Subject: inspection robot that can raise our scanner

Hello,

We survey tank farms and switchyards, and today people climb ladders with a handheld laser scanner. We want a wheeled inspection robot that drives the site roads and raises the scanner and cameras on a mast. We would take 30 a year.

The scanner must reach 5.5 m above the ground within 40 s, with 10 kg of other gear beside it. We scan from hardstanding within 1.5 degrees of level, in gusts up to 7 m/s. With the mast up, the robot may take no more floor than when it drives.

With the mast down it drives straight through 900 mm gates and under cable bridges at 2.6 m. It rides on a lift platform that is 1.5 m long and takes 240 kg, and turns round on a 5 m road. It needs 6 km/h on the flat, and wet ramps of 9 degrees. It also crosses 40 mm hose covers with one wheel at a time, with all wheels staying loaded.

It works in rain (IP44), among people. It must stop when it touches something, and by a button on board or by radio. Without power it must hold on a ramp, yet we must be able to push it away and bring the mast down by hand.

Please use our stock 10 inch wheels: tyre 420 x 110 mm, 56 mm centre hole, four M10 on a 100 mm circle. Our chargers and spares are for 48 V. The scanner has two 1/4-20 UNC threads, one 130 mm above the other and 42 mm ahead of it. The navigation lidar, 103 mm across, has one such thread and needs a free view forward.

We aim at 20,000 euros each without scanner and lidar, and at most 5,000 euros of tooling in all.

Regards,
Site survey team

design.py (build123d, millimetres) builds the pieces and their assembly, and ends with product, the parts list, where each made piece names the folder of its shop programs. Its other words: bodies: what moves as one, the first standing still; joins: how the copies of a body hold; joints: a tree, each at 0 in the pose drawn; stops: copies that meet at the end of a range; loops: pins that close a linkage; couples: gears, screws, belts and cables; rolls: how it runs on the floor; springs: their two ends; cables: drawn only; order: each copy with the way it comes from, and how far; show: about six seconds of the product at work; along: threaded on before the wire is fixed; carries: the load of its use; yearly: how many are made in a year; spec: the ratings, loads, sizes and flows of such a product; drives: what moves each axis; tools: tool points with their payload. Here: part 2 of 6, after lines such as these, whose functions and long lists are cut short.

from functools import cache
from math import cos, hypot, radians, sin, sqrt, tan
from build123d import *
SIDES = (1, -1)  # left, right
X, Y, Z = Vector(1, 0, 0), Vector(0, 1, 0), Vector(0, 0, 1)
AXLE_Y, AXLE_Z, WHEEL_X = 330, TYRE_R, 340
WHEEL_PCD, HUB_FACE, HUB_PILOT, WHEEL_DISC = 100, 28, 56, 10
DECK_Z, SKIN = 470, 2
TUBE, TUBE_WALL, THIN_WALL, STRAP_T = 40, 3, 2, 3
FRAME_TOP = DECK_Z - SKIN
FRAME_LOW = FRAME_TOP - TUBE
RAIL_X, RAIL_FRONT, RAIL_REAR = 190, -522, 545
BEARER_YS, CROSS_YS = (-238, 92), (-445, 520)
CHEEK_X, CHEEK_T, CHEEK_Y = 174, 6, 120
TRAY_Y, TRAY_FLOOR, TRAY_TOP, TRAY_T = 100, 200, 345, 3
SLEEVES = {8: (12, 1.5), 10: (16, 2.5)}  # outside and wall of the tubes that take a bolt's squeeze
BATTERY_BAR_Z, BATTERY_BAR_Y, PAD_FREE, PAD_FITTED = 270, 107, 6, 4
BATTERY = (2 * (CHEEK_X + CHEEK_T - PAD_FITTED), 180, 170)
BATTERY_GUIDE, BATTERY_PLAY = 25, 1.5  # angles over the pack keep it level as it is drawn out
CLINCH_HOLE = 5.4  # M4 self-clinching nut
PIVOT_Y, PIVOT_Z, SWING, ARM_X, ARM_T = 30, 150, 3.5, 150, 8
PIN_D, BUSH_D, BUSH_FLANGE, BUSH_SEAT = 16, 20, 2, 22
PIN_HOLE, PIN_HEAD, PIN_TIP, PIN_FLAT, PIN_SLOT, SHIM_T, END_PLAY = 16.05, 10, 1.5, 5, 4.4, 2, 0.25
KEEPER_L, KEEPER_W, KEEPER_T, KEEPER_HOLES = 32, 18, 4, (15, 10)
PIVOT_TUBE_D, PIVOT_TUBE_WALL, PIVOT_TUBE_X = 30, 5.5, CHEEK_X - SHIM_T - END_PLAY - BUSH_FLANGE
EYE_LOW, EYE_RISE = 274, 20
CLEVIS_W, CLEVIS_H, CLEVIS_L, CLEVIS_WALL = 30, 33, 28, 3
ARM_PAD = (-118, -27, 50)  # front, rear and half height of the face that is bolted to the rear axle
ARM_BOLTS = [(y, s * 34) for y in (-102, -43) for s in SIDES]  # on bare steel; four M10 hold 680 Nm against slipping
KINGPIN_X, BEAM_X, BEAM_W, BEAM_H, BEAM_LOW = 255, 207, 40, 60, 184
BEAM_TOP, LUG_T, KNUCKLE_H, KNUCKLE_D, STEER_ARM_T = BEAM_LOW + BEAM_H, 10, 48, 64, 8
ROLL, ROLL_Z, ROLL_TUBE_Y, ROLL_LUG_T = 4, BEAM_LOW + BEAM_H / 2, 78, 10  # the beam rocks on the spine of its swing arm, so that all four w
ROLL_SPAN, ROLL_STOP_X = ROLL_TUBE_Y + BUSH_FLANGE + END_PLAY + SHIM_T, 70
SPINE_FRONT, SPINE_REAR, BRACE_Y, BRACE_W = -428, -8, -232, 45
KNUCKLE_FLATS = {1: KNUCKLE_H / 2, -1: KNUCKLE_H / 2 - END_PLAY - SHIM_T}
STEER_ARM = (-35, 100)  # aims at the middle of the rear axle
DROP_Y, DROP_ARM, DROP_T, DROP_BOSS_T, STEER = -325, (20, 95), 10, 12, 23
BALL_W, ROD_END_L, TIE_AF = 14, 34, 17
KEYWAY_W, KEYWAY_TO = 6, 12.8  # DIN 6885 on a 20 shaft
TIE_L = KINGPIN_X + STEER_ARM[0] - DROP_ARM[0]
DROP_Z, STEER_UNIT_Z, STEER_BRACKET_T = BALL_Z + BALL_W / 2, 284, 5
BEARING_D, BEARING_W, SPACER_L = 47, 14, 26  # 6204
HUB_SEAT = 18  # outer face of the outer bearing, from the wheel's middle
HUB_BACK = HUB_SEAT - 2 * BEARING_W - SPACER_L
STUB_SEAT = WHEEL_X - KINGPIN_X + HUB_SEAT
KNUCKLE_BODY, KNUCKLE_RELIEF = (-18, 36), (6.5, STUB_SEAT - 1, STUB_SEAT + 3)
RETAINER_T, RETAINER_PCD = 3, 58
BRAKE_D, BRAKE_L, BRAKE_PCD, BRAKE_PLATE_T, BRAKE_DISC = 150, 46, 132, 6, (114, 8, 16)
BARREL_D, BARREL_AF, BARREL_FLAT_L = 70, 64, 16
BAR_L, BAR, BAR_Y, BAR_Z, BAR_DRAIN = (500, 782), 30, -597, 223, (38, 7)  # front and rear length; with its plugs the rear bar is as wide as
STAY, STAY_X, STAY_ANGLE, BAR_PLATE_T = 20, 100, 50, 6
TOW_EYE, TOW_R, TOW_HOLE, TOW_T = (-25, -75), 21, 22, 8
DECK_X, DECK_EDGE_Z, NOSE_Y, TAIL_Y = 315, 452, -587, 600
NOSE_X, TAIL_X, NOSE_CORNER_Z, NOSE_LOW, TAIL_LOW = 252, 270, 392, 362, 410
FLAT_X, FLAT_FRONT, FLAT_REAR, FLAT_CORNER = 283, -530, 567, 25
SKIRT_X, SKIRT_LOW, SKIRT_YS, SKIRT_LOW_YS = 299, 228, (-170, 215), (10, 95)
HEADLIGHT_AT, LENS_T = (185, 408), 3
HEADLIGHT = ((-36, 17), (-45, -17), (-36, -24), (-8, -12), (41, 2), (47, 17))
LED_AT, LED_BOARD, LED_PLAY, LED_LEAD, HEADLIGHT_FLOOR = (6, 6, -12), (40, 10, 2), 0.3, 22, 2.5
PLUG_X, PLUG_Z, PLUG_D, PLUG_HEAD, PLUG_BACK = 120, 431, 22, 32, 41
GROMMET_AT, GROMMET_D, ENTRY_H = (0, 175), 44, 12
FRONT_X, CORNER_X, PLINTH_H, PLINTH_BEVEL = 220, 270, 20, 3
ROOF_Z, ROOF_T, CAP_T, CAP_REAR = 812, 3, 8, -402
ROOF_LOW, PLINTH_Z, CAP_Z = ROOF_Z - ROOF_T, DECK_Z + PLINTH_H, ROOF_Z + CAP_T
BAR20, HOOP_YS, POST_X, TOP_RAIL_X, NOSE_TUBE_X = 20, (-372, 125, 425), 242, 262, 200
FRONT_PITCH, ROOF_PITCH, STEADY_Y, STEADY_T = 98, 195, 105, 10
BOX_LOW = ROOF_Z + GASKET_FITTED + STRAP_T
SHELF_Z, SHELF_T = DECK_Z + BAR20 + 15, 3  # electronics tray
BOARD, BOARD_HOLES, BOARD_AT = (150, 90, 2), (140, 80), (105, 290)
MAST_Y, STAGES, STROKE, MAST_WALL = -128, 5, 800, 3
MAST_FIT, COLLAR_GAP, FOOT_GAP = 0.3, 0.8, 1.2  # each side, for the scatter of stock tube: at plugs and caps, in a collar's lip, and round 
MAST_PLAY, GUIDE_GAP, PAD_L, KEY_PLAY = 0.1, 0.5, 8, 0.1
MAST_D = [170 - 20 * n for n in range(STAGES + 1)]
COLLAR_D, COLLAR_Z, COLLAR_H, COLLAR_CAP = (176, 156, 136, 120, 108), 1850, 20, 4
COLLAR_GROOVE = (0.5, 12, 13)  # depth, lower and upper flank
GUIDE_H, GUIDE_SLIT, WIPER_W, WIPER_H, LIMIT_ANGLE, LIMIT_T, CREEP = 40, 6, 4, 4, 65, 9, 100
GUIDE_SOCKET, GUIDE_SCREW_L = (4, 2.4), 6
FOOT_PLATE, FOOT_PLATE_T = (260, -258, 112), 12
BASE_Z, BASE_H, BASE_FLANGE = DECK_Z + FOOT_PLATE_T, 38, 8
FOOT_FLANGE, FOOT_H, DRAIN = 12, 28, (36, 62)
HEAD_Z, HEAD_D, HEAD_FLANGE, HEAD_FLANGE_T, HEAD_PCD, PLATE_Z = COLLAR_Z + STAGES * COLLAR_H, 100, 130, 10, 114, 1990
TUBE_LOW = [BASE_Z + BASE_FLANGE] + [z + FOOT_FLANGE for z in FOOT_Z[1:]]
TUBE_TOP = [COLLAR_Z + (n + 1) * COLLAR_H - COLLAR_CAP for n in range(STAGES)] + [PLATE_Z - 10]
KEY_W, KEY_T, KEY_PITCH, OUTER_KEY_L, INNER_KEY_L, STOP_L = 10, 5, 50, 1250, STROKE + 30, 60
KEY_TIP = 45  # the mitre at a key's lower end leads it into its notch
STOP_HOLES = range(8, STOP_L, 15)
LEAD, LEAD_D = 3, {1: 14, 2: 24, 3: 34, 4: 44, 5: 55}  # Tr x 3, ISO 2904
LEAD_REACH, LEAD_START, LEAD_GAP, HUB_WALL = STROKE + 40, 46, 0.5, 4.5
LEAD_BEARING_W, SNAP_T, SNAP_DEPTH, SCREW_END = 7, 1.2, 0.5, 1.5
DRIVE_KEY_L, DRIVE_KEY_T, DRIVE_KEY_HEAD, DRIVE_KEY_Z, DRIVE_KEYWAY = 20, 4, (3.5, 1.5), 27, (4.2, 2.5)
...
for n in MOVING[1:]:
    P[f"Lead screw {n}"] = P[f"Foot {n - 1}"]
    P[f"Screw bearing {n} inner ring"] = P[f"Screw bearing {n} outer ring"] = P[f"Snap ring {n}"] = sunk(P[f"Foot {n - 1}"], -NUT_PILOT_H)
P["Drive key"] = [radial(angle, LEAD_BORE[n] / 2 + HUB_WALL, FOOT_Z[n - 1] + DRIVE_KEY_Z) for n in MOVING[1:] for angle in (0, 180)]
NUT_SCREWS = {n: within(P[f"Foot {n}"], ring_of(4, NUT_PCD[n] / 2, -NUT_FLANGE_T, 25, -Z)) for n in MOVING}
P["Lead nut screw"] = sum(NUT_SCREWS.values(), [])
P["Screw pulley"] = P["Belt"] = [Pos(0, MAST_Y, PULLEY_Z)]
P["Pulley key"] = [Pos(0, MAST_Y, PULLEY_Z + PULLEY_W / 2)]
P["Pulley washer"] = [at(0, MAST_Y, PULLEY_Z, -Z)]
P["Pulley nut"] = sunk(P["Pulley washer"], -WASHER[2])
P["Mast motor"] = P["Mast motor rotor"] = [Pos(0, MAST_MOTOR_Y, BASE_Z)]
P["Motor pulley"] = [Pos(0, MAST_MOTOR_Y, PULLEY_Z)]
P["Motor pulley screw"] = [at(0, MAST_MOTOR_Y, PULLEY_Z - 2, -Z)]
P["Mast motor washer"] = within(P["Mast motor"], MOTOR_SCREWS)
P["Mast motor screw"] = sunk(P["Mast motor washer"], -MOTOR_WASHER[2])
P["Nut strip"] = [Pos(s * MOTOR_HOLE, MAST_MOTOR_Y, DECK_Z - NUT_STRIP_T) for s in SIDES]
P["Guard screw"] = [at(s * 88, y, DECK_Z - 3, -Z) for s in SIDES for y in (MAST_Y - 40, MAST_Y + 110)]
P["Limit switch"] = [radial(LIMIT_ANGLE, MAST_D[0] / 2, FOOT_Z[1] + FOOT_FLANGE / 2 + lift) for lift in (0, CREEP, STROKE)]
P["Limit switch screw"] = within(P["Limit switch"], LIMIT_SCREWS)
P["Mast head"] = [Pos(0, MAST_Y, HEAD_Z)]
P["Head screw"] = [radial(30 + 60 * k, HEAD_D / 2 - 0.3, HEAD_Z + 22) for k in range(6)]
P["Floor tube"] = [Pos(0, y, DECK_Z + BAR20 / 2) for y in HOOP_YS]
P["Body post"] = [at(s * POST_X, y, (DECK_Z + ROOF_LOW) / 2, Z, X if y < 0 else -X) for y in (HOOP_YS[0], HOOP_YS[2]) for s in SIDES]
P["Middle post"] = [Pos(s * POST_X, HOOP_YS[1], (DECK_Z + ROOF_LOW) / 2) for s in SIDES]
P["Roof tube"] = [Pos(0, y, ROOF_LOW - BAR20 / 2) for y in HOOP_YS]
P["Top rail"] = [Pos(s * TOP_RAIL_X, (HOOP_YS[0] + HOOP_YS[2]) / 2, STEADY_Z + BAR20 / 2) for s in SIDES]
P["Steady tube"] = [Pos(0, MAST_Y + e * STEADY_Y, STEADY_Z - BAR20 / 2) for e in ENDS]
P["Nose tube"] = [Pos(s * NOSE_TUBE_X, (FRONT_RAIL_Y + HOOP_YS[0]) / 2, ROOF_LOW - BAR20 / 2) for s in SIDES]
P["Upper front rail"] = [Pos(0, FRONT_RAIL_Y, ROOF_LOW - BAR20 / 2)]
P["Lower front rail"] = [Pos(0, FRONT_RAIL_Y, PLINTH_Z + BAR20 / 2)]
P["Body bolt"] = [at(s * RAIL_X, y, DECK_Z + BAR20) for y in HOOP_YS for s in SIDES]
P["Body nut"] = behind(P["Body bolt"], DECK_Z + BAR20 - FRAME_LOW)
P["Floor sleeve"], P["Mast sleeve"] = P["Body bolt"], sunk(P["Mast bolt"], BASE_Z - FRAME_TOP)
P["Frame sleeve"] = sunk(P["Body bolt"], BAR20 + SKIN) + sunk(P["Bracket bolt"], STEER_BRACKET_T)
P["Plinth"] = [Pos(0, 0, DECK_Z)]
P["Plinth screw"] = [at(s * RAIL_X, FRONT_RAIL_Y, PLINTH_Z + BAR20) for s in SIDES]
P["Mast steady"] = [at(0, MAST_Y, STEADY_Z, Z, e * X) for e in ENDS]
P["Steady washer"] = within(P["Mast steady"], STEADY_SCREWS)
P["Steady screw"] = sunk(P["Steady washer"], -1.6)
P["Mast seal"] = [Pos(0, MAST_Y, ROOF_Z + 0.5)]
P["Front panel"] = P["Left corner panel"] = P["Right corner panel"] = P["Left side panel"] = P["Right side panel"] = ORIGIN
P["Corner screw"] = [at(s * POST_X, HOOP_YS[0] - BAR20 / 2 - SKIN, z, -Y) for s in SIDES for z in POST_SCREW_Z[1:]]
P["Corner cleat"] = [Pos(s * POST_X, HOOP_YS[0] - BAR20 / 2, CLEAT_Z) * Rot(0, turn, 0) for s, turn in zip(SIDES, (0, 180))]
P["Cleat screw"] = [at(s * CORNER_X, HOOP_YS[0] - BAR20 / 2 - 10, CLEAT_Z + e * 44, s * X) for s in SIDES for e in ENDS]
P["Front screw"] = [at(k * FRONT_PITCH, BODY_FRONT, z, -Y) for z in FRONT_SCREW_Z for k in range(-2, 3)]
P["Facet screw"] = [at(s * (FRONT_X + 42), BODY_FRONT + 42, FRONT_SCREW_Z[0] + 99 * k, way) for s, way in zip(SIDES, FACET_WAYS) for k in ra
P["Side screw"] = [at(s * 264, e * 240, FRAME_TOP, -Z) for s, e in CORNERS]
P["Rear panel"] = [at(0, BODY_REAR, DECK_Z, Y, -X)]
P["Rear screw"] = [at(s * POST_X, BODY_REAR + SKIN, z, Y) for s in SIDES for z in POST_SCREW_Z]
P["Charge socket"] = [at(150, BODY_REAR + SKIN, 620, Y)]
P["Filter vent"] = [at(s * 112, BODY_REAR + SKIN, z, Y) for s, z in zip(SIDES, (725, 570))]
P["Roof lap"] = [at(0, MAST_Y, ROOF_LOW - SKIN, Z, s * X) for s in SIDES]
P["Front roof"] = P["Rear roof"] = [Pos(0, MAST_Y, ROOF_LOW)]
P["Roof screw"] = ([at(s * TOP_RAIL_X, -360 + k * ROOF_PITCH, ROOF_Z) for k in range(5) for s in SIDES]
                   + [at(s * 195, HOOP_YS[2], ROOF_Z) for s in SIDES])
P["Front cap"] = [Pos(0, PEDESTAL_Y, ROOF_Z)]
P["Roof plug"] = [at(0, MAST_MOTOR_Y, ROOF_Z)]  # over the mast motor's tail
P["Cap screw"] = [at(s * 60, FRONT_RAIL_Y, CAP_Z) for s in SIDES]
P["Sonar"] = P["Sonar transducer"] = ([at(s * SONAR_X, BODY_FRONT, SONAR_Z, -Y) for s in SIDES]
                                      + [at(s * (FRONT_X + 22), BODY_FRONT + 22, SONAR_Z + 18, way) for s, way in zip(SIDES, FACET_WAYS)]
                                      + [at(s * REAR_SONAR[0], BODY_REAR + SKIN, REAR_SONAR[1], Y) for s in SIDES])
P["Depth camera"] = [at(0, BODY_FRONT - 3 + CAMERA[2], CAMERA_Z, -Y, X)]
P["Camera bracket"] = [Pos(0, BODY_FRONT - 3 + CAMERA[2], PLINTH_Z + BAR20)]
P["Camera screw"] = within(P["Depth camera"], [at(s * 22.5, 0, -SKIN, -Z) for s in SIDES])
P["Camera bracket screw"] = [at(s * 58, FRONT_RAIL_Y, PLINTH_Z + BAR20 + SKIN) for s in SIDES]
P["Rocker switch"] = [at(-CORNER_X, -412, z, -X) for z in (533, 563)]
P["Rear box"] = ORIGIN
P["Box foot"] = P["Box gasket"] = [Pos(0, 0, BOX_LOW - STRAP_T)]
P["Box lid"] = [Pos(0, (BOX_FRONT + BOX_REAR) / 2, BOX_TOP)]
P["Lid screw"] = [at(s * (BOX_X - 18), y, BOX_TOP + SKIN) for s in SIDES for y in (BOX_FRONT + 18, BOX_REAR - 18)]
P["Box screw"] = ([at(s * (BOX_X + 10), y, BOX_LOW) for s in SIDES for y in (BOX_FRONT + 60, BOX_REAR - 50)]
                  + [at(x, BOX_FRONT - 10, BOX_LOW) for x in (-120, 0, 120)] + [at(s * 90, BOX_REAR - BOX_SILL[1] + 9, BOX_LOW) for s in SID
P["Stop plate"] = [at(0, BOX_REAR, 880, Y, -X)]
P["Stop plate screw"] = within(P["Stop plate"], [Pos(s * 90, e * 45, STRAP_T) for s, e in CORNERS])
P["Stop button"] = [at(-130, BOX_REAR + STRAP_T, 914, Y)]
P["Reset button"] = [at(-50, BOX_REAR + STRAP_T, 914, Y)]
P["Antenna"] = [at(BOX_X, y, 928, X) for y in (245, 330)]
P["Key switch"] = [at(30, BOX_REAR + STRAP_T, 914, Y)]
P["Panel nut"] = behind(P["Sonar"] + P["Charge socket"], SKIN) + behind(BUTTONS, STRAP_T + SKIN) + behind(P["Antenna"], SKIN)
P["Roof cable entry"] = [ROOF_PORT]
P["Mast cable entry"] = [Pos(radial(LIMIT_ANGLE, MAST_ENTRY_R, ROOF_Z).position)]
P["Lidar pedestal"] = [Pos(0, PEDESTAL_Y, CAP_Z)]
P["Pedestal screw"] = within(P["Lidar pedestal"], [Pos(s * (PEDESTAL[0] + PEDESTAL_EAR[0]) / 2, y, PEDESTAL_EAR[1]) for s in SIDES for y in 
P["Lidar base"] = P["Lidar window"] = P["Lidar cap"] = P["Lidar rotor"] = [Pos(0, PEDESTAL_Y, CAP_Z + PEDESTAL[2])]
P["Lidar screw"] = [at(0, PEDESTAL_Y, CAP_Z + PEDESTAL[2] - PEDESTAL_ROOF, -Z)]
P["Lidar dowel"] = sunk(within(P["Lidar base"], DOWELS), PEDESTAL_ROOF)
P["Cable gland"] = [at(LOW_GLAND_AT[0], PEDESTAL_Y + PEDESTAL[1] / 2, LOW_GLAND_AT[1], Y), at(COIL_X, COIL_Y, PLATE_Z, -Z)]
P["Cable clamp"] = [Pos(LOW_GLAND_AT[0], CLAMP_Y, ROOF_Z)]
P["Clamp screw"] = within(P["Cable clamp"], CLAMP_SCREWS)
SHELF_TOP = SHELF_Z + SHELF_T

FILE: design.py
UNITS = {
    "Drive controller": ((130, 100, 50, 4), at(-80, TRAY_Y, 315, Y, -X)),
    "Vehicle controller": ((128, 100, 40, 10), at(82, TRAY_Y, 315, Y, -X)),
    "Contactor": ((76, 45, 50, 5), at(-20, -TRAY_Y, 330, -Y, X)),
    "Line contactor": ((76, 45, 50, 4), at(45, -TRAY_Y, 250, -Y, -X)),
    "Brake driver": ((90, 32, 28, 5), at(-90, -TRAY_Y, 250, -Y, -X)),
    "Lock driver": ((90, 32, 28, 5), at(60, TRAY_Y, 236, Y, -X)),
    "Main fuse": ((70, 32, 28, 3), at(100, -TRAY_Y, 330, -Y, X)),
    "Branch fuse": ((70, 32, 28, 3), at(-123, -TRAY_Y, 330, -Y, X)),
    "Computer": ((170, 125, 58, 8), Pos(-112, 345, SHELF_TOP)),
    "Network switch": ((90, 60, 28, 5), Pos(-150, 235, SHELF_TOP)),
    "Inertial unit": ((40, 40, 22, 1), Pos(-100, 165, SHELF_TOP)),
    "Mast driver": ((125, 70, 48, 8), Pos(135, 180, SHELF_TOP)),
    "Converter": ((125, 60, 42, 3), Pos(110, 380, SHELF_TOP)),
    "Router": ((130, 100, 36, 2), Pos(-25, 300, ROOF_Z)),
    "Safety relay": ((110, 60, 45, 7), Pos(-45, 195, ROOF_Z)),
    "Stop receiver": ((60, 45, 28, 2), Pos(92, 340, ROOF_Z)),
    "Splitter": ((72, 26, 10, 5), Pos(140, MAST_Y + 25, PLATE_TOP)),
}
CHASSIS_UNITS, TRAY_UNITS, BOX_UNITS = list(UNITS)[:8], list(UNITS)[8:13], list(UNITS)[13:16]
EARS = {name: [place * Pos(s * (size[0] / 2 + 7), 0, 3) for s in SIDES] for name, (size, place) in UNITS.items()}
P.update({name: [place] for name, (size, place) in UNITS.items()})
P["Unit screw"] = sum(EARS.values(), [])
P["Electronics tray"] = [Pos(0, (HOOP_YS[1] + HOOP_YS[2]) / 2, SHELF_Z)]
P["Rubber mount"] = [at(s * 140, y, DECK_Z + BAR20) for y in HOOP_YS[1:] for s in SIDES]
P["Tray screw"] = sunk(P["Rubber mount"], DECK_Z + BAR20 - SHELF_TOP)
P["Board spacer"] = [at(BOARD_AT[0] + s * BOARD_HOLES[0] / 2, BOARD_AT[1] + e * BOARD_HOLES[1] / 2, SHELF_TOP) for s, e in CORNERS]
P["Stop board"] = [Pos(*BOARD_AT, SHELF_TOP + 10)]
P["Board screw"] = sunk(P["Board spacer"], -10 - BOARD[2])

# Nuts in thin walls, by the copy that holds them: M4 and M6 rivet nuts in tubes, self-clinching nuts in sheet
RIVET_NUTS = {
    **{f"Body post-{k + 1}": sunk(P["Corner screw"][2 * k:2 * k + 2], SKIN) for k in range(2)},
    **{f"Body post-{k + 3}": sunk(P["Rear screw"][3 * k:3 * k + 3], SKIN) for k in range(2)},
    **{f"Top rail-{k + 1}": sunk(P["Roof screw"][k:10:2], ROOF_T + SKIN) for k in range(2)},
    **{f"Steady tube-{k + 1}": sunk(P["Steady washer"][4 * k:4 * k + 4], STEADY_T) for k in range(2)},
    **{f"Floor tube-{k + 2}": P["Rubber mount"][2 * k:2 * k + 2] for k in range(2)},
    "Roof tube-3": sunk(P["Roof screw"][10:], ROOF_T),
    "Upper front rail-1": sunk(P["Front screw"][5:], SKIN) + sunk(P["Cap screw"], CAP_T + ROOF_T),
    "Lower front rail-1": sunk(P["Front screw"][:5] + P["Camera bracket screw"], SKIN),
}
FRAME_NUTS = {
    **{f"Frame rail-{k + 1}": sunk(P["Deck screw"][k::2] + P["Skirt screw"][2 * k:2 * k + 2], SKIN) + sunk([P["Plinth screw"][k]], BAR20 + PLINTH_H + SKIN) for k in range(2)},
    **{f"Cross member-{k + 1}": sunk(P["Bar screw"][4 * k:4 * k + 4], BAR_PLATE_T) for k in range(2)},
    "Axle beam-1": sunk(P["Skid screw"], STRAP_T),
}
CLINCH_NUTS = {
    "Battery tray-1": behind([ear for name in CHASSIS_UNITS for ear in EARS[name]], 3 + TRAY_T),
    "Electronics tray-1": behind([ear for name in TRAY_UNITS for ear in EARS[name]], 3 + SHELF_T),
    **{f"{side} corner panel-1": behind(P["Facet screw"][4 * k:4 * k + 4], 2 * SKIN) for k, side in enumerate(("Left", "Right"))},
    **{f"{side} side panel-1": behind(P["Side screw"][k::2], 2 * SKIN) for k, side in enumerate(("Left", "Right"))},
    "Rear roof-1": behind(P["Box screw"], BOX_LOW - ROOF_LOW) + behind([ear for name in BOX_UNITS for ear in EARS[name]], 3 + ROOF_T),
    "Front roof-1": behind(P["Clamp screw"], CLAMP[2] + ROOF_T),
    **{f"Corner cleat-{k + 1}": behind(P["Cleat screw"][2 * k:2 * k + 2], 2 * SKIN) for k in range(2)},
    "Rear box-1": behind(P["Lid screw"], 2 * SKIN) + behind(P["Stop plate screw"], STRAP_T + SKIN),
}
SET_NUTS = {"Rivet nut": RIVET_NUTS, "Frame rivet nut": FRAME_NUTS, "Clinch nut": CLINCH_NUTS}
P.update({name: sum(places.values(), []) for name, places in SET_NUTS.items()})
HOSTS = {name: [host for host in places for _ in places[host]] for name, places in SET_NUTS.items()}

# Top plate and instruments
TOP = Pos(0, MAST_Y, PLATE_TOP)
P["Top plate"] = [Pos(0, MAST_Y, PLATE_Z)]
P["Plate screw"] = within([TOP], ring_of(6, HEAD_PCD / 2))
P["Scanner post"] = [TOP * Pos(0, POST_Y, 0)]
P["Post screw"] = [at(0, MAST_Y + POST_Y, PLATE_Z, -Z)]
P["Grip screw"] = [at(0, MAST_Y + GRIP_Y, PLATE_Z, -Z)]
P["Scanner body"] = [TOP]
P["Scanner camera"] = within([TOP], [at(36, -40, 158, X), at(-36, -40, 158, -X), at(0, -80, 165, -Y)])
NECK_PLACE = Pos(*NECK) * Rot(SCANNER_LEAN, 0, 0)
DRUM_PLACE = Pos(0, 0, DRUM_RISE) * Rot(90, 0, 0)
P["Scanner head"] = [TOP * NECK_PLACE * Rot(0, 0, SCANNER_TURN)]
P["Scanner window"] = P["Scanner cap"] = P["Scanner end plate"] = P["Scanner rotor"] = [P["Scanner head"][0] * DRUM_PLACE]
P["Lamp bracket"] = [TOP * Pos(s * LAMP_AT[0], LAMP_AT[1], 0) * Rot(0, 0, s * LAMP_TURN) for s in SIDES]
P["Lamp"] = P["Lamp lens"] = within(P["Lamp bracket"], [at(0, 0, LAMP_RISE, -Y, X)])
P["Lamp bracket screw"] = within(P["Lamp bracket"], [Pos(s * 25, 0, SKIN) for s in SIDES])
P["Wind sensor"] = [TOP * Pos(*WIND_AT, 0)]
WIND_SCREWS = [at(0, e * 14, 0, -Z) for e in ENDS]
P["Wind sensor screw"] = within(P["Wind sensor"], sunk(WIND_SCREWS, PLATE_POCKET - PLATE[2]))
P["Lamp knob"] = within(P["Lamp bracket"], [at(s * (LAMP_W / 2 + SKIN), 0, LAMP_PIVOT, s * X) for s in SIDES])

# ---------------------------------------------------------------- chassis frame


def make_frame_rail():
    home = P["Frame rail"][0]
    with BuildPart() as part:
        box_tube(TUBE, TUBE, TUBE_WALL, RAIL_REAR - RAIL_FRONT, Plane.XZ)
        holes(P["Frame sleeve"][:6:2], SLEEVES[8][0] + 0.1, TUBE + 1, home)
        rivet_seats(FRAME_NUTS["Frame rail-1"], 6, TUBE_WALL, home)
    return part.part


def make_mast_bearer():
    with BuildPart() as part:
        box_tube(TUBE, TUBE, TUBE_WALL, 2 * RAIL_X - TUBE, Plane.YZ)
        holes(P["Mast sleeve"][:4], SLEEVES[10][0] + 0.1, TUBE + 1, P["Mast bearer"][0])
    return part.part


def make_cross_member():
    with BuildPart() as part:
        box_tube(TUBE, TUBE, TUBE_WALL, 2 * RAIL_X - TUBE, Plane.YZ)
        rivet_seats(FRAME_NUTS["Cross member-1"], 6, TUBE_WALL, P["Cross member"][0])
    return part.part


def crush_sleeve(m, length):
    outside, wall = SLEEVES[m]
    with BuildPart() as part:
        boss(Location(), outside, -length, 0)
        boss(Location(), outside - 2 * wall, -length, 0, CUT)
    return part.part


def make_mast_sleeve():
    return crush_sleeve(10, TUBE)


def make_frame_sleeve():
    return crush_sleeve(8, TUBE)


def make_floor_sleeve():
    return crush_sleeve(8, BAR20 - THIN_WALL)


def pin_seats(pins, t, home):
    """The holes of these pins and of their keepers' screws, through a plate."""
    holes(pins, PIN_HOLE, t + 1, home)
    holes(within(pins, sunk(KEEPER_SCREWS, KEEPER_T)), 5, t + 1, home)


def make_cheek_plate():
    """Carries the swing arms' pivots; the battery slides through its window."""
    with BuildPart() as part:
        prism(both_sides([(52, -25), (CHEEK_Y, 35), (CHEEK_Y, FRAME_LOW - PIVOT_Z)]), CHEEK_T, r=3)
        block(-95, 95, TRAY_FLOOR - PIVOT_Z - 1, TRAY_FLOOR - PIVOT_Z + BATTERY[2] + 3, 0, CHEEK_T, 3, CUT)
        pin_seats(P["Pivot shaft"], CHEEK_T, P["Cheek plate"][0])
        holes([at(e * BATTERY_BAR_Y, BATTERY_BAR_Z - PIVOT_Z, CHEEK_T) for e in ENDS], 6, CHEEK_T + 1)
    return part.part


def make_battery_tray():
    x, y, low, top = CHEEK_X, TRAY_Y, -TRAY_T, TRAY_TOP - TRAY_FLOOR
    with BuildPart() as part:
        folded(TRAY_T, [(-x, -y, low), (-x, y, low), (x, y, low), (x, -y, low)],
               *[[(-x, e * y, low), (x, e * y, low), (x, e * y, top), (-x, e * y, top)] for e in ENDS])
        holes(CLINCH_NUTS["Battery tray-1"], CLINCH_HOLE, TRAY_T + 1, P["Battery tray"][0])
    return part.part


def make_battery_guide():
    with BuildPart() as part:
        block(-CHEEK_X, CHEEK_X, -BATTERY_GUIDE, 0, -TRAY_T, 0)
        block(-CHEEK_X, CHEEK_X, -TRAY_T, 0, -BATTERY_GUIDE, 0)
    return part.part


def make_battery_bar():
    with BuildPart() as part:
        block(-CHEEK_Y + 2, CHEEK_Y - 2, -15, 15, 0, STRAP_T, 5)
        holes([at(s * BATTERY_BAR_Y, 0, STRAP_T) for s in SIDES], CLEAR[6], STRAP_T + 1)
    return part.part


def make_clevis():
    """Holds a damper's eye; cut from channel."""
    with BuildPart() as part:
        block(-CLEVIS_W / 2, CLEVIS_W / 2, -CLEVIS_L / 2, CLEVIS_L / 2, 0, CLEVIS_H)
        block(CLEVIS_WALL - CLEVIS_W / 2, CLEVIS_W / 2 - CLEVIS_WALL, -CLEVIS_L, CLEVIS_L, CLEVIS_WALL, CLEVIS_H, mode=CUT)
        holes([at(CLEVIS_W / 2, 0, EYE_RISE, X)], 8.2, CLEVIS_W + 1)
    return part.part


def bush_tube(half):
    """Thick-walled tube with a bush's seat at each end."""
    ends = [at(0, 0, s * half, s * Z) for s in SIDES]
    with BuildPart() as part:
        Cylinder(PIVOT_TUBE_D / 2, 2 * half)
        Cylinder(PIVOT_TUBE_D / 2 - PIVOT_TUBE_WALL, 2 * half, mode=CUT)
        holes(ends, BUSH_D, BUSH_SEAT)
        holes(ends, BUSH_D - 0.2, BUSH_SEAT + 0.5, point=True)
    return part.part


def make_pivot_tube():
    return bush_tube(PIVOT_TUBE_X)


def make_roll_tube():
    return bush_tube(ROLL_TUBE_Y)


def ground_shaft(span):
    """A pin of 16 h6 shafting through plates whose outer faces are span apart; its head stands on z = 0."""
    r, end = PIN_D / 2, -span - PIN_TIP
    with BuildPart() as part:
        turned([(0, end), (r - PIN_TIP, end), (r, -span), (r, PIN_HEAD - 1), (r - 1, PIN_HEAD), (0, PIN_HEAD)])
        block(PIN_FLAT, PIN_D, -r, r, (KEEPER_T - PIN_SLOT) / 2, (KEEPER_T + PIN_SLOT) / 2, mode=CUT)
    return part.part


def make_pivot_shaft():
    return ground_shaft(2 * (CHEEK_X + CHEEK_T))


def make_roll_shaft():
    return ground_shaft(2 * (ROLL_SPAN + ROLL_LUG_T))


def make_kingpin():
    return ground_shaft(BEAM_H + 2 * LUG_T)


def make_pin_keeper():
    """Lies in a pin's slot, so that the pin neither turns nor creeps out."""
    edge = PIN_FLAT + 0.1
    with BuildPart() as part:
        block(edge, edge + KEEPER_W, -KEEPER_L / 2, KEEPER_L / 2, 0, KEEPER_T, 3)
        holes(KEEPER_SCREWS, CLEAR[5], KEEPER_T + 1)
    return part.part


def make_spine():
    """Runs forward from the front pivot tube, under the middle of the beam."""
    with BuildPart() as part:
        box_tube(TUBE, TUBE, TUBE_WALL, SPINE_REAR - SPINE_FRONT, Plane.XZ)
        holes([at(TUBE / 2, -PIVOT_Y, PIVOT_Z, X)], PIVOT_TUBE_D + 0.3, TUBE + 1, P["Spine"][0])
    return part.part


def make_front_arm():
    """Braces the spine to an end of the pivot tube."""
    tube, side, front = -PIVOT_TUBE_D / 2, TUBE / 2, BRACE_Y + PIVOT_Y
    with BuildPart() as part:
        prism([(ARM_X - BRACE_W, tube), (ARM_X, tube), (side, front), (side, front + 1.4 * BRACE_W)], ARM_T, Plane.XY.offset(-ARM_T / 2))
    return part.part


def spine_notch():
    """Lets a plate that is drawn about the beam's pivot straddle the spine."""
    top = PIVOT_Z + TUBE / 2 - ROLL_Z
    block(-TUBE / 2 - 0.2, TUBE / 2 + 0.2, top - TUBE, top, -ROLL_LUG_T, ROLL_LUG_T, mode=CUT)

def make_roll_lug():
    top = PIVOT_Z + TUBE / 2 - ROLL_Z
    with BuildPart() as part:
        prism(both_sides([(30, top - 24), (30, top), (16, 4)]), ROLL_LUG_T)
        boss(Location(), 34, 0, ROLL_LUG_T)
        spine_notch()
        pin_seats(P["Roll shaft"], ROLL_LUG_T, P["Roll lug"][1])
    return part.part


def make_roll_stop():
    """Its two slopes meet the skid plate under the beam before a tyre reaches the deck."""
    slope = [(x, -(BEAM_H / 2 + STRAP_T) / cos(radians(ROLL)) - x * tan(radians(ROLL))) for x in (ROLL_STOP_X, 40)]
    low = PIVOT_Z - 14 - ROLL_Z
    with BuildPart() as part:
        prism(both_sides([(32, low), (ROLL_STOP_X, slope[0][1] - 12), *slope]), ROLL_LUG_T, Plane.XY.offset(-ROLL_LUG_T / 2))
        spine_notch()
    return part.part


def make_rear_arm():
    reach, rise, (front, rear, half) = AXLE_Y - PIVOT_Y, AXLE_Z - PIVOT_Z, ARM_PAD
    with BuildPart() as part:
        prism([(0, -22), *[(reach + y, rise + z) for y, z in ((front, -half), (rear, -half), (rear, half), (front, half))], (90, 34), (0, 22)], ARM_T)
        boss(Location(), 48, 0, ARM_T)
        holes([at(0, 0, ARM_T)], PIVOT_TUBE_D + 0.3, ARM_T + 1)
        holes([at(reach + y, rise + z, ARM_T) for y, z in ARM_BOLTS], CLEAR[10], ARM_T + 1)
    return part.part


# ---------------------------------------------------------------- front axle and steering


def make_axle_beam():
    home = P["Axle beam"][0]
    with BuildPart() as part:
        box_tube(BEAM_W, BEAM_H, TUBE_WALL, 2 * BEAM_X, Plane.YZ)
        rivet_seats(FRAME_NUTS["Axle beam-1"], 6, TUBE_WALL, home)
        holes(P["Frame sleeve"][6:], SLEEVES[8][0] + 0.1, BEAM_W + 1, home)
        holes([at(0, BEAM_W / 2, 0, Y)], PIVOT_TUBE_D + 0.3, BEAM_W + 1)
    return part.part


def make_fork_lug():
    with BuildPart() as part:
        prism([(-84, -17), (0, -17), (0, 17), (-84, 17)], LUG_T)
        boss(Location(), 34, 0, LUG_T)
        pin_seats(P["Kingpin"][:1], LUG_T, P["Fork lug"][1])
    return part.part


def make_knuckle():
    """Stub axle along z, kingpin along x; the seats take two 6204 bearings."""
    back, end, body, (low, high), (root, neck, start) = STUB_SEAT - HUB_SEAT + HUB_BACK, STUB_SEAT + 24, KNUCKLE_D / 2, KNUCKLE_BODY, KNUCKLE_RELIEF
    with BuildPart() as part:
        turned([(0, low), (body - 1, low), (body, low + 1), (body, high - 1), (body - 1, high), (16, high), (16, high + BRAKE_PLATE_T),
                (14, high + BRAKE_PLATE_T + 2), (14, back), (10, back), (10, neck - 0.5), (9.5, neck), (root, neck), (root, start), (8, start), (8, end - 1.5), (6.5, end), (0, end)])
        for s, flat in KNUCKLE_FLATS.items():
            block(s * flat, s * body, -body, body, low, high, mode=CUT)
        holes([at(KNUCKLE_H / 2, 0, 0, X)], BUSH_D, KNUCKLE_H + 1)
        tapped([at(KNUCKLE_H / 2, y, x, X) for x, y in ARM_SCREWS], 8, 14)
        tapped(sunk(BRAKE_PLATE_SCREWS, -high), 6, 12)
    return part.part


def make_brake_plate():
    """Carries a front brake on the knuckle's face."""
    with BuildPart() as part:
        boss(Location(), BRAKE_D, -BRAKE_PLATE_T, 0)
        holes([Location()], 32.3, BRAKE_PLATE_T + 1)
        holes(BRAKE_SCREWS, CLEAR[6], BRAKE_PLATE_T + 1)
        countersunk(BRAKE_PLATE_SCREWS, 6, BRAKE_PLATE_T + 1)
    return part.part


def make_steering_arm():
    top = STEER_ARM_T / 2
    with BuildPart() as part:
        link([(0, 0, 19), (*STEER_ARM, 14)], STEER_ARM_T, Plane.XY.offset(-top))
        block(0, KNUCKLE_BODY[1] - 0.5, -22, 22, -top, top, 5)
        holes([at(0, 0, top)], BUSH_D + 0.2, STEER_ARM_T + 1)
        holes([at(x, y, top) for x, y in ARM_SCREWS], 8.5, STEER_ARM_T + 1)
        holes([at(*STEER_ARM, top)], 10.1, STEER_ARM_T + 1)
    return part.part


def make_drop_arm():
    half, reach = DROP_ARM
    with BuildPart() as part:
        prism([(-19, -14), (-19, 14), (0, 20), (reach - 5, half + 15), (reach + 15, half + 12), (reach + 15, -half - 12), (reach - 5, -half - 15), (0, -20)], DROP_T, r=10)
        holes([at(0, 0, DROP_T)], 20, DROP_T + 1)
        block(0, KEYWAY_TO, -KEYWAY_W / 2, KEYWAY_W / 2, 0, DROP_T, mode=CUT)
        holes([at(reach, s * half, DROP_T) for s in SIDES], 10.1, DROP_T + 1)
    return part.part


def make_drop_arm_boss():
    """Lengthens the keyway: the steering's 90 Nm peak presses its flank with 140 MPa."""
    with BuildPart() as part:
        boss(Location(), 36, 0, DROP_BOSS_T)
        holes([at(0, 0, DROP_BOSS_T)], 20, DROP_BOSS_T + 1)
        block(0, KEYWAY_TO, -KEYWAY_W / 2, KEYWAY_W / 2, 0, DROP_BOSS_T, mode=CUT)
    return part.part


def make_tie_rod():
    length = TIE_L - 2 * ROD_END_L
    with BuildPart() as part:
        with BuildSketch():
            RegularPolygon(TIE_AF / 2, 6, major_radius=False)
        extrude(amount=length / 2, both=True)
        tapped([at(0, 0, s * length / 2, s * Z) for s in SIDES], 10, 22)
    return part.part


def make_steering_bracket():
    home, t = P["Steering bracket"][0], STEER_BRACKET_T
    front, low = -AXLE_Y - BEAM_W / 2 - t - DROP_Y, BEAM_LOW + 8 - STEER_UNIT_Z
    with BuildPart() as part:
        folded(t, [(-60, front, 0), (60, front, 0), (60, 45, 0), (-60, 45, 0)], [(-60, front, 0), (60, front, 0), (60, front, low), (-60, front, low)])
        holes([at(0, 0, 0)], 25, t + 1)
        prism(both_sides([(22, low - 20), (22, ROLL_Z + 22 - STEER_UNIT_Z)]), t + 2, Plane.XZ.offset(-front - t - 1), r=15, mode=CUT)  # for the roll tube
        holes(P["Steering unit screw"], CLEAR[6], t + 1, home)
        holes(P["Bracket bolt"], CLEAR[8], t + 1, home)
    return part.part


def make_skid_plate():
    x, front, low = 165, -135, -STRAP_T
    with BuildPart() as part:
        folded(STRAP_T, [(-x, 18, low), (x, 18, low), (x, front, low), (-x, front, low)], [(-x, front, low), (x, front, low), (x, front - 30, 18), (-x, front - 30, 18)])
        block(-34, 34, -ROLL_SPAN - ROLL_LUG_T - 5, 5 - ROLL_SPAN, low, 0, 4, CUT)  # for the roll lug
        holes(P["Skid screw"], CLEAR[6], 4, P["Skid plate"][0])
    return part.part


def hub_flange(bore):
    """The outer end that both hubs share: wheel flange, pilot, and the room for the nut."""
    face, pilot = HUB_FACE, HUB_PILOT / 2
    return [(59, face - 12), (60, face - 11), (60, face - 1), (59, face), (pilot, face), (pilot, face + 7), (pilot - 1, face + 8),
            (21.5, face + 8), (21, face + 7.5), (21, HUB_SEAT), (bore, HUB_SEAT)]


def barrel_flats(z0, z1, across=BARREL_AF):
    """The two flats by which a front hub turns its brake's disc."""
    for s in SIDES:
        block(s * across / 2, s * BARREL_D, -BARREL_D / 2, BARREL_D / 2, z0, z1, mode=CUT)


def make_front_hub():
    seat, r = BEARING_D / 2, BARREL_D / 2
    with BuildPart() as part:
        turned([(seat + 0.5, HUB_BACK), (r - 0.5, HUB_BACK), (r, HUB_BACK + 0.5), (r, HUB_FACE - 14), (r + 2, HUB_FACE - 12), *hub_flange(seat), (seat, HUB_BACK + 0.5)])
        barrel_flats(HUB_BACK, HUB_BACK + BARREL_FLAT_L)
        holes(sunk(WHEEL_BOLTS, WHEEL_DISC), 10, 13)
        tapped(within([at(0, 0, HUB_BACK, -Z)], sunk(RETAINER_SCREWS, RETAINER_T)), 4, 9)
    return part.part


def make_rear_hub():
    with BuildPart() as part:
        turned([(10.5, HUB_BACK), (27, HUB_BACK), (28, HUB_BACK + 1), (28, HUB_FACE - 14), (30, HUB_FACE - 12), *hub_flange(10), (10, HUB_BACK + 0.5)])
        block(0, KEYWAY_TO, -KEYWAY_W / 2, KEYWAY_W / 2, HUB_BACK, HUB_SEAT, mode=CUT)
        holes(sunk(WHEEL_BOLTS, WHEEL_DISC), 10, 13)
    return part.part


def sleeve(inner, outer, length, edge=0.4):
    with BuildPart() as part:
        a, b = inner / 2, outer / 2
        turned([(a + edge, 0), (b - edge, 0), (b, edge), (b, length - edge), (b - edge, length), (a + edge, length), (a, length - edge), (a, edge)])
    return part.part


def make_inner_spacer():
    return sleeve(20.1, 28, SPACER_L)


def make_outer_spacer():
    return sleeve(41, BEARING_D - 0.1, SPACER_L)


def make_bearing_retainer():
    with BuildPart() as part:
        boss(Location(), BARREL_D - 0.5, 0, RETAINER_T)
        barrel_flats(0, RETAINER_T, BARREL_AF - 0.5)
        holes([at(0, 0, RETAINER_T)], 41, 4)
        holes(RETAINER_SCREWS, CLEAR[4], 4)
    return part.part


# ---------------------------------------------------------------- front and rear bar


def bar_tube(length):
    with BuildPart() as part:
        box_tube(BAR, BAR, THIN_WALL, length, Plane.YZ)
        holes([at(s * (length / 2 - BAR_DRAIN[0]), 0, BAR / 2) for s in SIDES], BAR_DRAIN[1], BAR + 1)
    return part.part


def make_front_bar():
    return bar_tube(BAR_L[0])


def make_rear_bar():
    """Reaches behind both tyres, so that its safety edge meets a standing person first when the robot backs straight."""
    return bar_tube(BAR_L[1])


def make_bar_stay():
    length = STAY_RISE / STAY_WAY.Z
    with BuildPart() as part:
        box_tube(STAY, STAY, THIN_WALL, length + 2 * STAY)
        for s in SIDES:
            split(bisect_by=Plane((0, 0, s * length / 2), z_dir=(s * STAY_WAY.Y, 0, s * STAY_WAY.Z)), keep=Keep.BOTTOM)
    return part.part


def make_bar_plate():
    with BuildPart() as part:
        block(-152, 152, -22, 24, 0, BAR_PLATE_T, 5)
        holes(P["Bar screw"][:4], CLEAR[6], BAR_PLATE_T + 1, P["Bar plate"][0])
    return part.part


def make_tow_eye():
    """Takes a hook or a lashing strap"""
    with BuildPart() as part:
        link([(0, 0, TOW_R), (*TOW_EYE, TOW_R)], TOW_T, Plane.YZ.offset(-TOW_T / 2))
        split(bisect_by=Plane.XY, keep=Keep.BOTTOM)
        holes([at(TOW_T / 2, *TOW_EYE, X)], TOW_HOLE, TOW_T + 1)
    return part.part


# ---------------------------------------------------------------- deck cover


def headlight_outline(side):
    return [(side * x, y) for x, y in HEADLIGHT]

@cache
def deck_shell():
    """A flat top with sloping edges, and the nose and tail folded down. Its mitres and bend reliefs stay open by a few tenths"""
    edge = DECK_EDGE_Z
    top = [(x, y, DECK_Z) for x, y in both_sides([(FLAT_X - FLAT_CORNER, FLAT_FRONT), (FLAT_X, FLAT_FRONT + FLAT_CORNER), (FLAT_X, FLAT_REAR - FLAT_CORNER), (FLAT_X - FLAT_CORNER, FLAT_REAR)])]
    rim = [(x, y, edge) for x, y in both_sides([(NOSE_X, NOSE_Y), (DECK_X, NOSE_Y + NOSE_CUT), (DECK_X, TAIL_Y - TAIL_CUT), (TAIL_X, TAIL_Y)])]
    walls = [top, *[[top[k - 1], top[k], rim[k], rim[k - 1]] for k in range(8)]]
    walls.append([rim[7], rim[0], *[(x, NOSE_Y, z) for x, z in both_sides([(NOSE_X, NOSE_CORNER_Z), (105, NOSE_LOW)])]])
    walls.append([rim[3], rim[4], (-TAIL_X, TAIL_Y, TAIL_LOW), (TAIL_X, TAIL_Y, TAIL_LOW)])
    for s in SIDES:
        x, nose, tail, (front, rear) = s * DECK_X, NOSE_Y + NOSE_CUT, TAIL_Y - TAIL_CUT, SKIRT_YS
        walls += [[(s * NOSE_X, NOSE_Y, edge), (x, nose, edge), (x, nose, TAIL_LOW - 4), (s * NOSE_X, NOSE_Y, NOSE_CORNER_Z)],
                  [(x, tail, edge), (s * TAIL_X, TAIL_Y, edge), (s * TAIL_X, TAIL_Y, TAIL_LOW), (x, tail, TAIL_LOW)],
                  [(x, front, edge), (x, rear, edge), (s * (SKIRT_X + 3), rear - 16, 421), (s * (SKIRT_X + 3), front + 24, 421)]]
    with BuildPart() as part:
        folded(SKIN, *walls)
        block(-100, 100, BEARER_YS[0] + TUBE / 2 + 2, BEARER_YS[1] - TUBE / 2 - 2, FRAME_TOP, DECK_Z, 10, CUT)  # for the belt drive
        holes(sunk(P["Mast bolt"], FOOT_PLATE_T), 12, 3)
        holes(sunk(P["Body bolt"], BAR20), 9.5, 3)
        holes(sunk(P["Plinth screw"], BAR20 + PLINTH_H), 7, 3)
        holes(P["Deck screw"], CLEAR[6], 3)
        holes(P["Side screw"], CLEAR[4], 3)
        holes(P["Deck cable entry"], GROMMET_D, 3)
        holes(P["Nose plug"], PLUG_D, 3)
        holes(P["Tail lamp"], 19, 3)
        for place, s in zip(HEADLIGHTS, SIDES):
            prism(headlight_outline(s), 3, Plane(place).offset(-2.5), r=4, mode=CUT)
        nose = Plane((0, NOSE_Y + 2.5, 0), x_dir=X, z_dir=-Y)
        prism([(-25, 431), (25, 431), (0, 389)], 3, nose, r=1.5, mode=CUT)  # air inlets
        for s in SIDES:
            prism([(s * 28, 412), (s * 39, 412), (s * 24, 385), (s * 13, 385)], 3, nose, r=2, mode=CUT)
    return part.part


def deck_length(front, rear):
    """The shell between two seams across its flat top; the seams are welded and dressed"""
    with BuildPart() as shell:
        add(deck_shell())
        block(-FLAT_X, FLAT_X, front - 10, front, FRAME_TOP - 1, DECK_Z, mode=CUT)
        block(-FLAT_X, FLAT_X, rear, rear + 10, FRAME_TOP - 1, DECK_Z, mode=CUT)
    with BuildPart() as part:
        add(next(solid for solid in shell.solids() if front < solid.center().Y < rear))
    return part.part


def make_nose_cover():
    return deck_length(NOSE_Y - 1, FLAT_FRONT + FLAT_CORNER)


def make_deck_cover():
    return deck_length(FLAT_FRONT + FLAT_CORNER, FLAT_REAR - FLAT_CORNER)


def make_tail_cover():
    return deck_length(FLAT_REAR - FLAT_CORNER, TAIL_Y + 1)


def gusset(hand):
    """Fills the corner between the deck's edge and the nose or tail; its flange is welded under the edge"""
    run, rise, _ = EDGE_SLOPE * 16
    with BuildPart() as part:
        folded(SKIN, [(0, 0, 0), (0, -42, 0), (10, -42, 0), (45, -5, 0), (45, 0, 0)][::hand], [(14, 0, 0), (45, 0, 0), (45, rise, -hand * run), (14, rise, -hand * run)])
    return part.part


def make_wheel_arch_gusset():
    return gusset(1)


def make_opposite_gusset():
    return gusset(-1)


def skirt(side):
    """Covers the side of the battery bay, which is open to the weather and holds only sealed units."""
    x, inner, top = side * SKIRT_X, side * (RAIL_X - 8), FRAME_LOW
    front, rear = SKIRT_YS[0] + 26, SKIRT_YS[1] - 18
    face = [(x, front, top), (x, rear, top), (x, rear, top - 12), (x, SKIRT_LOW_YS[1], SKIRT_LOW), (x, SKIRT_LOW_YS[0], SKIRT_LOW), (x, front, top - 12)]
    with BuildPart() as part:
        folded(SKIN, face[::-side], [(x, front, top), (x, rear, top), (side * 225, rear, top), (side * 215, 105, top), (inner, 105, top), (inner, front, top)])
        holes(P["Skirt screw"][:2] if side > 0 else P["Skirt screw"][2:], CLEAR[6], 3)
    return part.part


def make_left_skirt():
    return skirt(1)


def make_right_skirt():
    return skirt(-1)


def headlight(side):
    """Its bezel passes through the nose, and its flange is bonded behind it."""
    outline, x, (y, floor) = headlight_outline(side), -side * LED_AT[0], LED_AT[1:]
    back, (half_l, half_w) = floor - HEADLIGHT_FLOOR, [size / 2 + LED_PLAY for size in LED_BOARD[:2]]
    with BuildPart() as part:
        prism(outline, 1 - back, Plane.XY.offset(back), r=3.7, grow=-0.3)
        prism(outline, 2, Plane.XY.offset(-SKIN - 2), r=8, grow=6)
        prism(outline, 3, Plane.XY.offset(-2), r=2, grow=-2.6, mode=CUT)
        prism(outline, 11, Plane.XY.offset(floor), r=1.5, grow=-4.2, mode=CUT)
        block(x - half_l, x + half_l, y - half_w, y + half_w, back, floor, mode=CUT)  # window for the LED module
    return part.part


def make_left_headlight():
    return headlight(1)


def make_right_headlight():
    return headlight(-1)


def make_headlight_lens():
    with BuildPart() as part:
        prism(HEADLIGHT, LENS_T, Plane.XY.offset(-LENS_T / 2), r=1.8, grow=-2.8)
    return part.part


# ---------------------------------------------------------------- mast


def mast_tube(n):
    home = P[f"Mast tube {n}"][0]
    with BuildPart() as part:
        boss(Location(), MAST_D[n], 0, TUBE_TOP[n] - TUBE_LOW[n])
        boss(Location(), 2 * bore_r(n), 0, TUBE_TOP[n] - TUBE_LOW[n], CUT)
        if n < STAGES:
            countersunk(KEY_SCREWS[n] + STOP_SCREWS[n], 3, 4, home)
            holes(sunk(COLLAR_RINGS[n][::2], -MAST_D[n] / 2), 3, 4, home)
            holes(sunk(COLLAR_RINGS[n][1::2], -MAST_D[n] / 2), 6, 4, home)
        else:
            holes(sunk(P["Head screw"], (HEAD_D - MAST_D[n]) / 2 - 0.3), 3, 4, home)
        if n:
            countersunk(FOOT_SCREWS[n], 4, 4, home)
        else:
            holes(P["Base tube screw"], CLEAR[5], 4, home)
            holes(P["Limit switch"], 12, 4, home)
            holes(sunk(P["Limit switch screw"], LIMIT_T), 3, 4, home)
    return part.part


def collar(n):
    outer, seat, bore, shoulder = COLLAR_D[n] / 2, MAST_D[n] / 2 + MAST_FIT, MAST_D[n + 1] / 2 + COLLAR_GAP, COLLAR_H - COLLAR_CAP
    depth, low, high = COLLAR_GROOVE
    with BuildPart() as part:
        turned([(seat + 0.4, 0), (outer - 0.7, 0), (outer, 0.7), (outer, low), (outer - depth, low), (outer - depth, high), (outer, high), (outer, COLLAR_H - 2),
                (outer - 2, COLLAR_H), (bore + 0.3, COLLAR_H), (bore, COLLAR_H - 0.3), (bore, shoulder), (seat, shoulder), (seat, 0.4)])
        countersunk(COLLAR_SCREWS[n], 3, outer - seat + 1, P[f"Collar {n}"][0])
        holes(sunk(COLLAR_RINGS[n][1::2], -outer), CLEAR[6], outer - seat + 1, P[f"Collar {n}"][0])
    return part.part


def guide(n):
    """Bush in the top of tube n, in which the next tube slides. It is slit, and three set screws close it on that tube, when new and when worn.
    The collar's screws end in blind sockets, 4.7 under its sliding face; its recess takes the wiper"""
    outer, bore, recess, floor = bore_r(n) - GUIDE_GAP, MAST_D[n + 1] / 2 + MAST_PLAY, MAST_D[n + 1] / 2 + WIPER_W, GUIDE_H - WIPER_H
    with BuildPart() as part:
        turned([(bore + 1, 0), (outer - 1, 0), (outer, 1), (outer, GUIDE_H), (recess, GUIDE_H), (recess, floor), (bore, floor), (bore, 1)])
        block(0, outer + 1, -GUIDE_SLIT / 2, GUIDE_SLIT / 2, 0, GUIDE_H, mode=CUT)
        holes(sunk(COLLAR_RINGS[n][::2], -outer), *GUIDE_SOCKET, P[f"Guide {n}"][0], point=True)
    return part.part


def foot(n):
    """Plugs the lower end of tube n, slides on four threaded pads in the tube outside it, stands on its lead nut's flange, and seats the next screw's bearing"""
    home, (half, floor, mouth, corner) = P[f"Foot {n}"][0], key_notch(n)
    rim, spigot, seat = bore_r(n - 1) - FOOT_GAP, bore_r(n) - MAST_FIT, NUT_PILOT[n] / 2
    bore = LEAD_D[n] / 2 + LEAD_GAP + (HUB_WALL + DRIVE_KEY_HEAD[1] + 0.5 if n < STAGES else 0)
    depth = NUT_PILOT_H + (LEAD_BEARING_W if n < STAGES else 0) + 0.1
    screws = sunk(FOOT_SCREWS[n], MAST_WALL + MAST_FIT - 0.3)
    with BuildPart() as part:
        turned([(seat + 0.5, 0), (rim - 0.5, 0), (rim, 0.5), (rim, FOOT_FLANGE), (spigot, FOOT_FLANGE), (spigot, FOOT_H - 1), (spigot - 1, FOOT_H),
                (bore + 0.5, FOOT_H), (bore, FOOT_H - 0.5), (bore, depth), (seat, depth), (seat, 0.5)])
        block(-half, half, -mouth - 5, -floor, 0, FOOT_FLANGE, corner, CUT)
        if spigot - bore > 15:
            tapped(screws, 4, 9, home)
        else:
            holes(screws, 4, spigot - bore + 1, home)
        if rim - seat > 16:
            tapped(PADS[n], 8, PAD_L + 1, home)
        else:
            holes(PADS[n], 8, mouth - bore + 1, home)
        tapped(sunk(NUT_SCREWS[n], NUT_FLANGE_T), 4, 8.2, home)
    return part.part


def make_mast_tube_0():
    return mast_tube(0)


def make_mast_tube_1():
    return mast_tube(1)


def make_mast_tube_2():
    return mast_tube(2)


def make_mast_tube_3():
    return mast_tube(3)


def make_mast_tube_4():
    return mast_tube(4)


def make_mast_tube_5():
    return mast_tube(5)


def make_collar_0():
    return collar(0)


def make_collar_1():
    return collar(1)


def make_collar_2():
    return collar(2)


def make_collar_3():
    return collar(3)


def make_collar_4():
    return collar(4)


def make_guide_0():
    return guide(0)


def make_guide_1():
    return guide(1)


def make_guide_2():
    return guide(2)


def make_guide_3():
    return guide(3)


def make_guide_4():
    return guide(4)


def make_foot_1():
    return foot(1)


def make_foot_2():
    return foot(2)


def make_foot_3():
    return foot(3)


def make_foot_4():
    return foot(4)


def make_foot_5():
    return foot(5)


def make_mast_base():
    """Plugs the outer tube, and seats the lead screw's two 6204 bearings"""
    rim, spigot, seat, floor = MAST_D[0] / 2, bore_r(0) - MAST_FIT, BEARING_D / 2, BASE_H - 2 * BEARING_W
    with BuildPart() as part:
        turned([(20.5, 0), (rim - 0.5, 0), (rim, 0.5), (rim, BASE_FLANGE), (spigot, BASE_FLANGE), (spigot, BASE_H - 1), (spigot - 1, BASE_H),
                (seat + 0.5, BASE_H), (seat, BASE_H - 0.5), (seat, floor), (20, floor), (20, 0.5)])
        tapped(sunk(P["Base tube screw"], MAST_WALL + MAST_FIT), 5, 15, BASE)
        tapped(sunk(P["Base screw"], FOOT_PLATE_T), 8, 20, BASE)
        tapped(sunk(P["Retainer screw"][6:], RETAINER_T), 4, 9, BASE)
        holes([at(*DRAIN, BASE_H)], 6.6, BASE_H + 1)  # drain
    return part.part


def key_bar(length, heights, mitre=0):
    tip = KEY_W / 2 * tan(radians(mitre))
    with BuildPart() as part:
        prism([(-2 * tip, -KEY_W / 2), (length, -KEY_W / 2), (length, KEY_W / 2), (0, KEY_W / 2)], KEY_T, Plane.XY.offset(-KEY_T))
        holes([at(z, 0, 0) for z in heights], 3, KEY_T + 1)
    return part.part


def make_outer_key():
    return key_bar(OUTER_KEY_L, key_holes(OUTER_KEY_L), KEY_TIP)


def make_inner_key():
    return key_bar(INNER_KEY_L, key_holes(INNER_KEY_L), KEY_TIP)


def make_stop_block():
    """It ends its stage's stroke, should both the encoder and the top switch fail to."""
    return key_bar(STOP_L, STOP_HOLES)

def make_foot_plate():
    home, (width, front, rear), t = P["Foot plate"][0], FOOT_PLATE, FOOT_PLATE_T
    with BuildPart() as part:
        block(-width / 2, width / 2, front - MAST_Y, rear - MAST_Y, 0, t, 10)
        holes([at(0, 0, t)], 40, t + 1)
        holes([at(*DRAIN, t)], 6.6, t + 1)  # drain
        holes(sunk(P["Mast motor washer"], 7), 5 + 2 * TAKE_UP, t + 1, home)
        with BuildSketch():  # the motor's pilot slides in a slot
            with Locations((0, MAST_MOTOR_Y - MAST_Y)):
                SlotCenterToCenter(2 * TAKE_UP, 50.4, 90)
        extrude(amount=t, mode=CUT)
        holes(P["Mast bolt"], CLEAR[10], t + 1, home)
        holes(sunk(P["Guard screw"], 3), 4, t + 1, home)
        countersunk(P["Base screw"], 8, t + 1, home)
    return part.part


def make_nut_strip():
    """Takes two of the motor's screws under the foot plate, so that the belt is tensioned from above."""
    with BuildPart() as part:
        block(-6, 6, -MOTOR_HOLE - 7, MOTOR_HOLE + 7, 0, NUT_STRIP_T, 3)
        holes([at(0, e * MOTOR_HOLE, NUT_STRIP_T) for e in ENDS], 5, NUT_STRIP_T + 1)
    return part.part


def make_belt_guard():
    span, low = MAST_MOTOR_Y - MAST_Y, PULLEY_Z - 29 - DECK_Z
    with BuildPart() as part:
        link([(0, 0, 81), (0, span, 34)], -low, Plane.XY.offset(low))
        block(-36, 36, span - 38, span + 38, low, 0, 6)
        for place in P["Guard screw"][:2]:
            y = place.position.Y - MAST_Y
            block(-96, 96, y - 10, y + 10, -3, 0, 6)
        link([(0, 0, 78), (0, span, 31)], -low, Plane.XY.offset(low + 3), CUT)
        block(-33, 33, span - 35, span + 35, low + 3, 0, 3, CUT)
        holes(P["Guard screw"], CLEAR[4], 4, P["Belt guard"][0])
        holes([at(*DRAIN, low + 3)], 6, 4)  # drain
    return part.part


def make_mast_head():
    seat, top, waist = MAST_D[STAGES] / 2 + MAST_FIT, PLATE_Z - HEAD_Z, HEAD_D / 2
    shoulder, flange, under = TUBE_TOP[STAGES] - HEAD_Z, HEAD_FLANGE / 2, top - HEAD_FLANGE_T
    with BuildPart() as part:
        turned([(seat + 0.5, 0), (waist - 3, 0), (waist - 2, 1), (waist - 2, 12), (waist - 1, 12), (waist, 13), (waist, under), (flange - 1, under), (flange, under + 1),
                (flange, top - 0.5), (flange - 0.5, top), (31, top), (31, shoulder), (seat, shoulder), (seat, 0.5)])
        countersunk(P["Head screw"], 3, waist - seat + 1, P["Mast head"][0])
        holes(ring_of(6, HEAD_PCD / 2, top), 6, HEAD_FLANGE_T + 1)
    return part.part
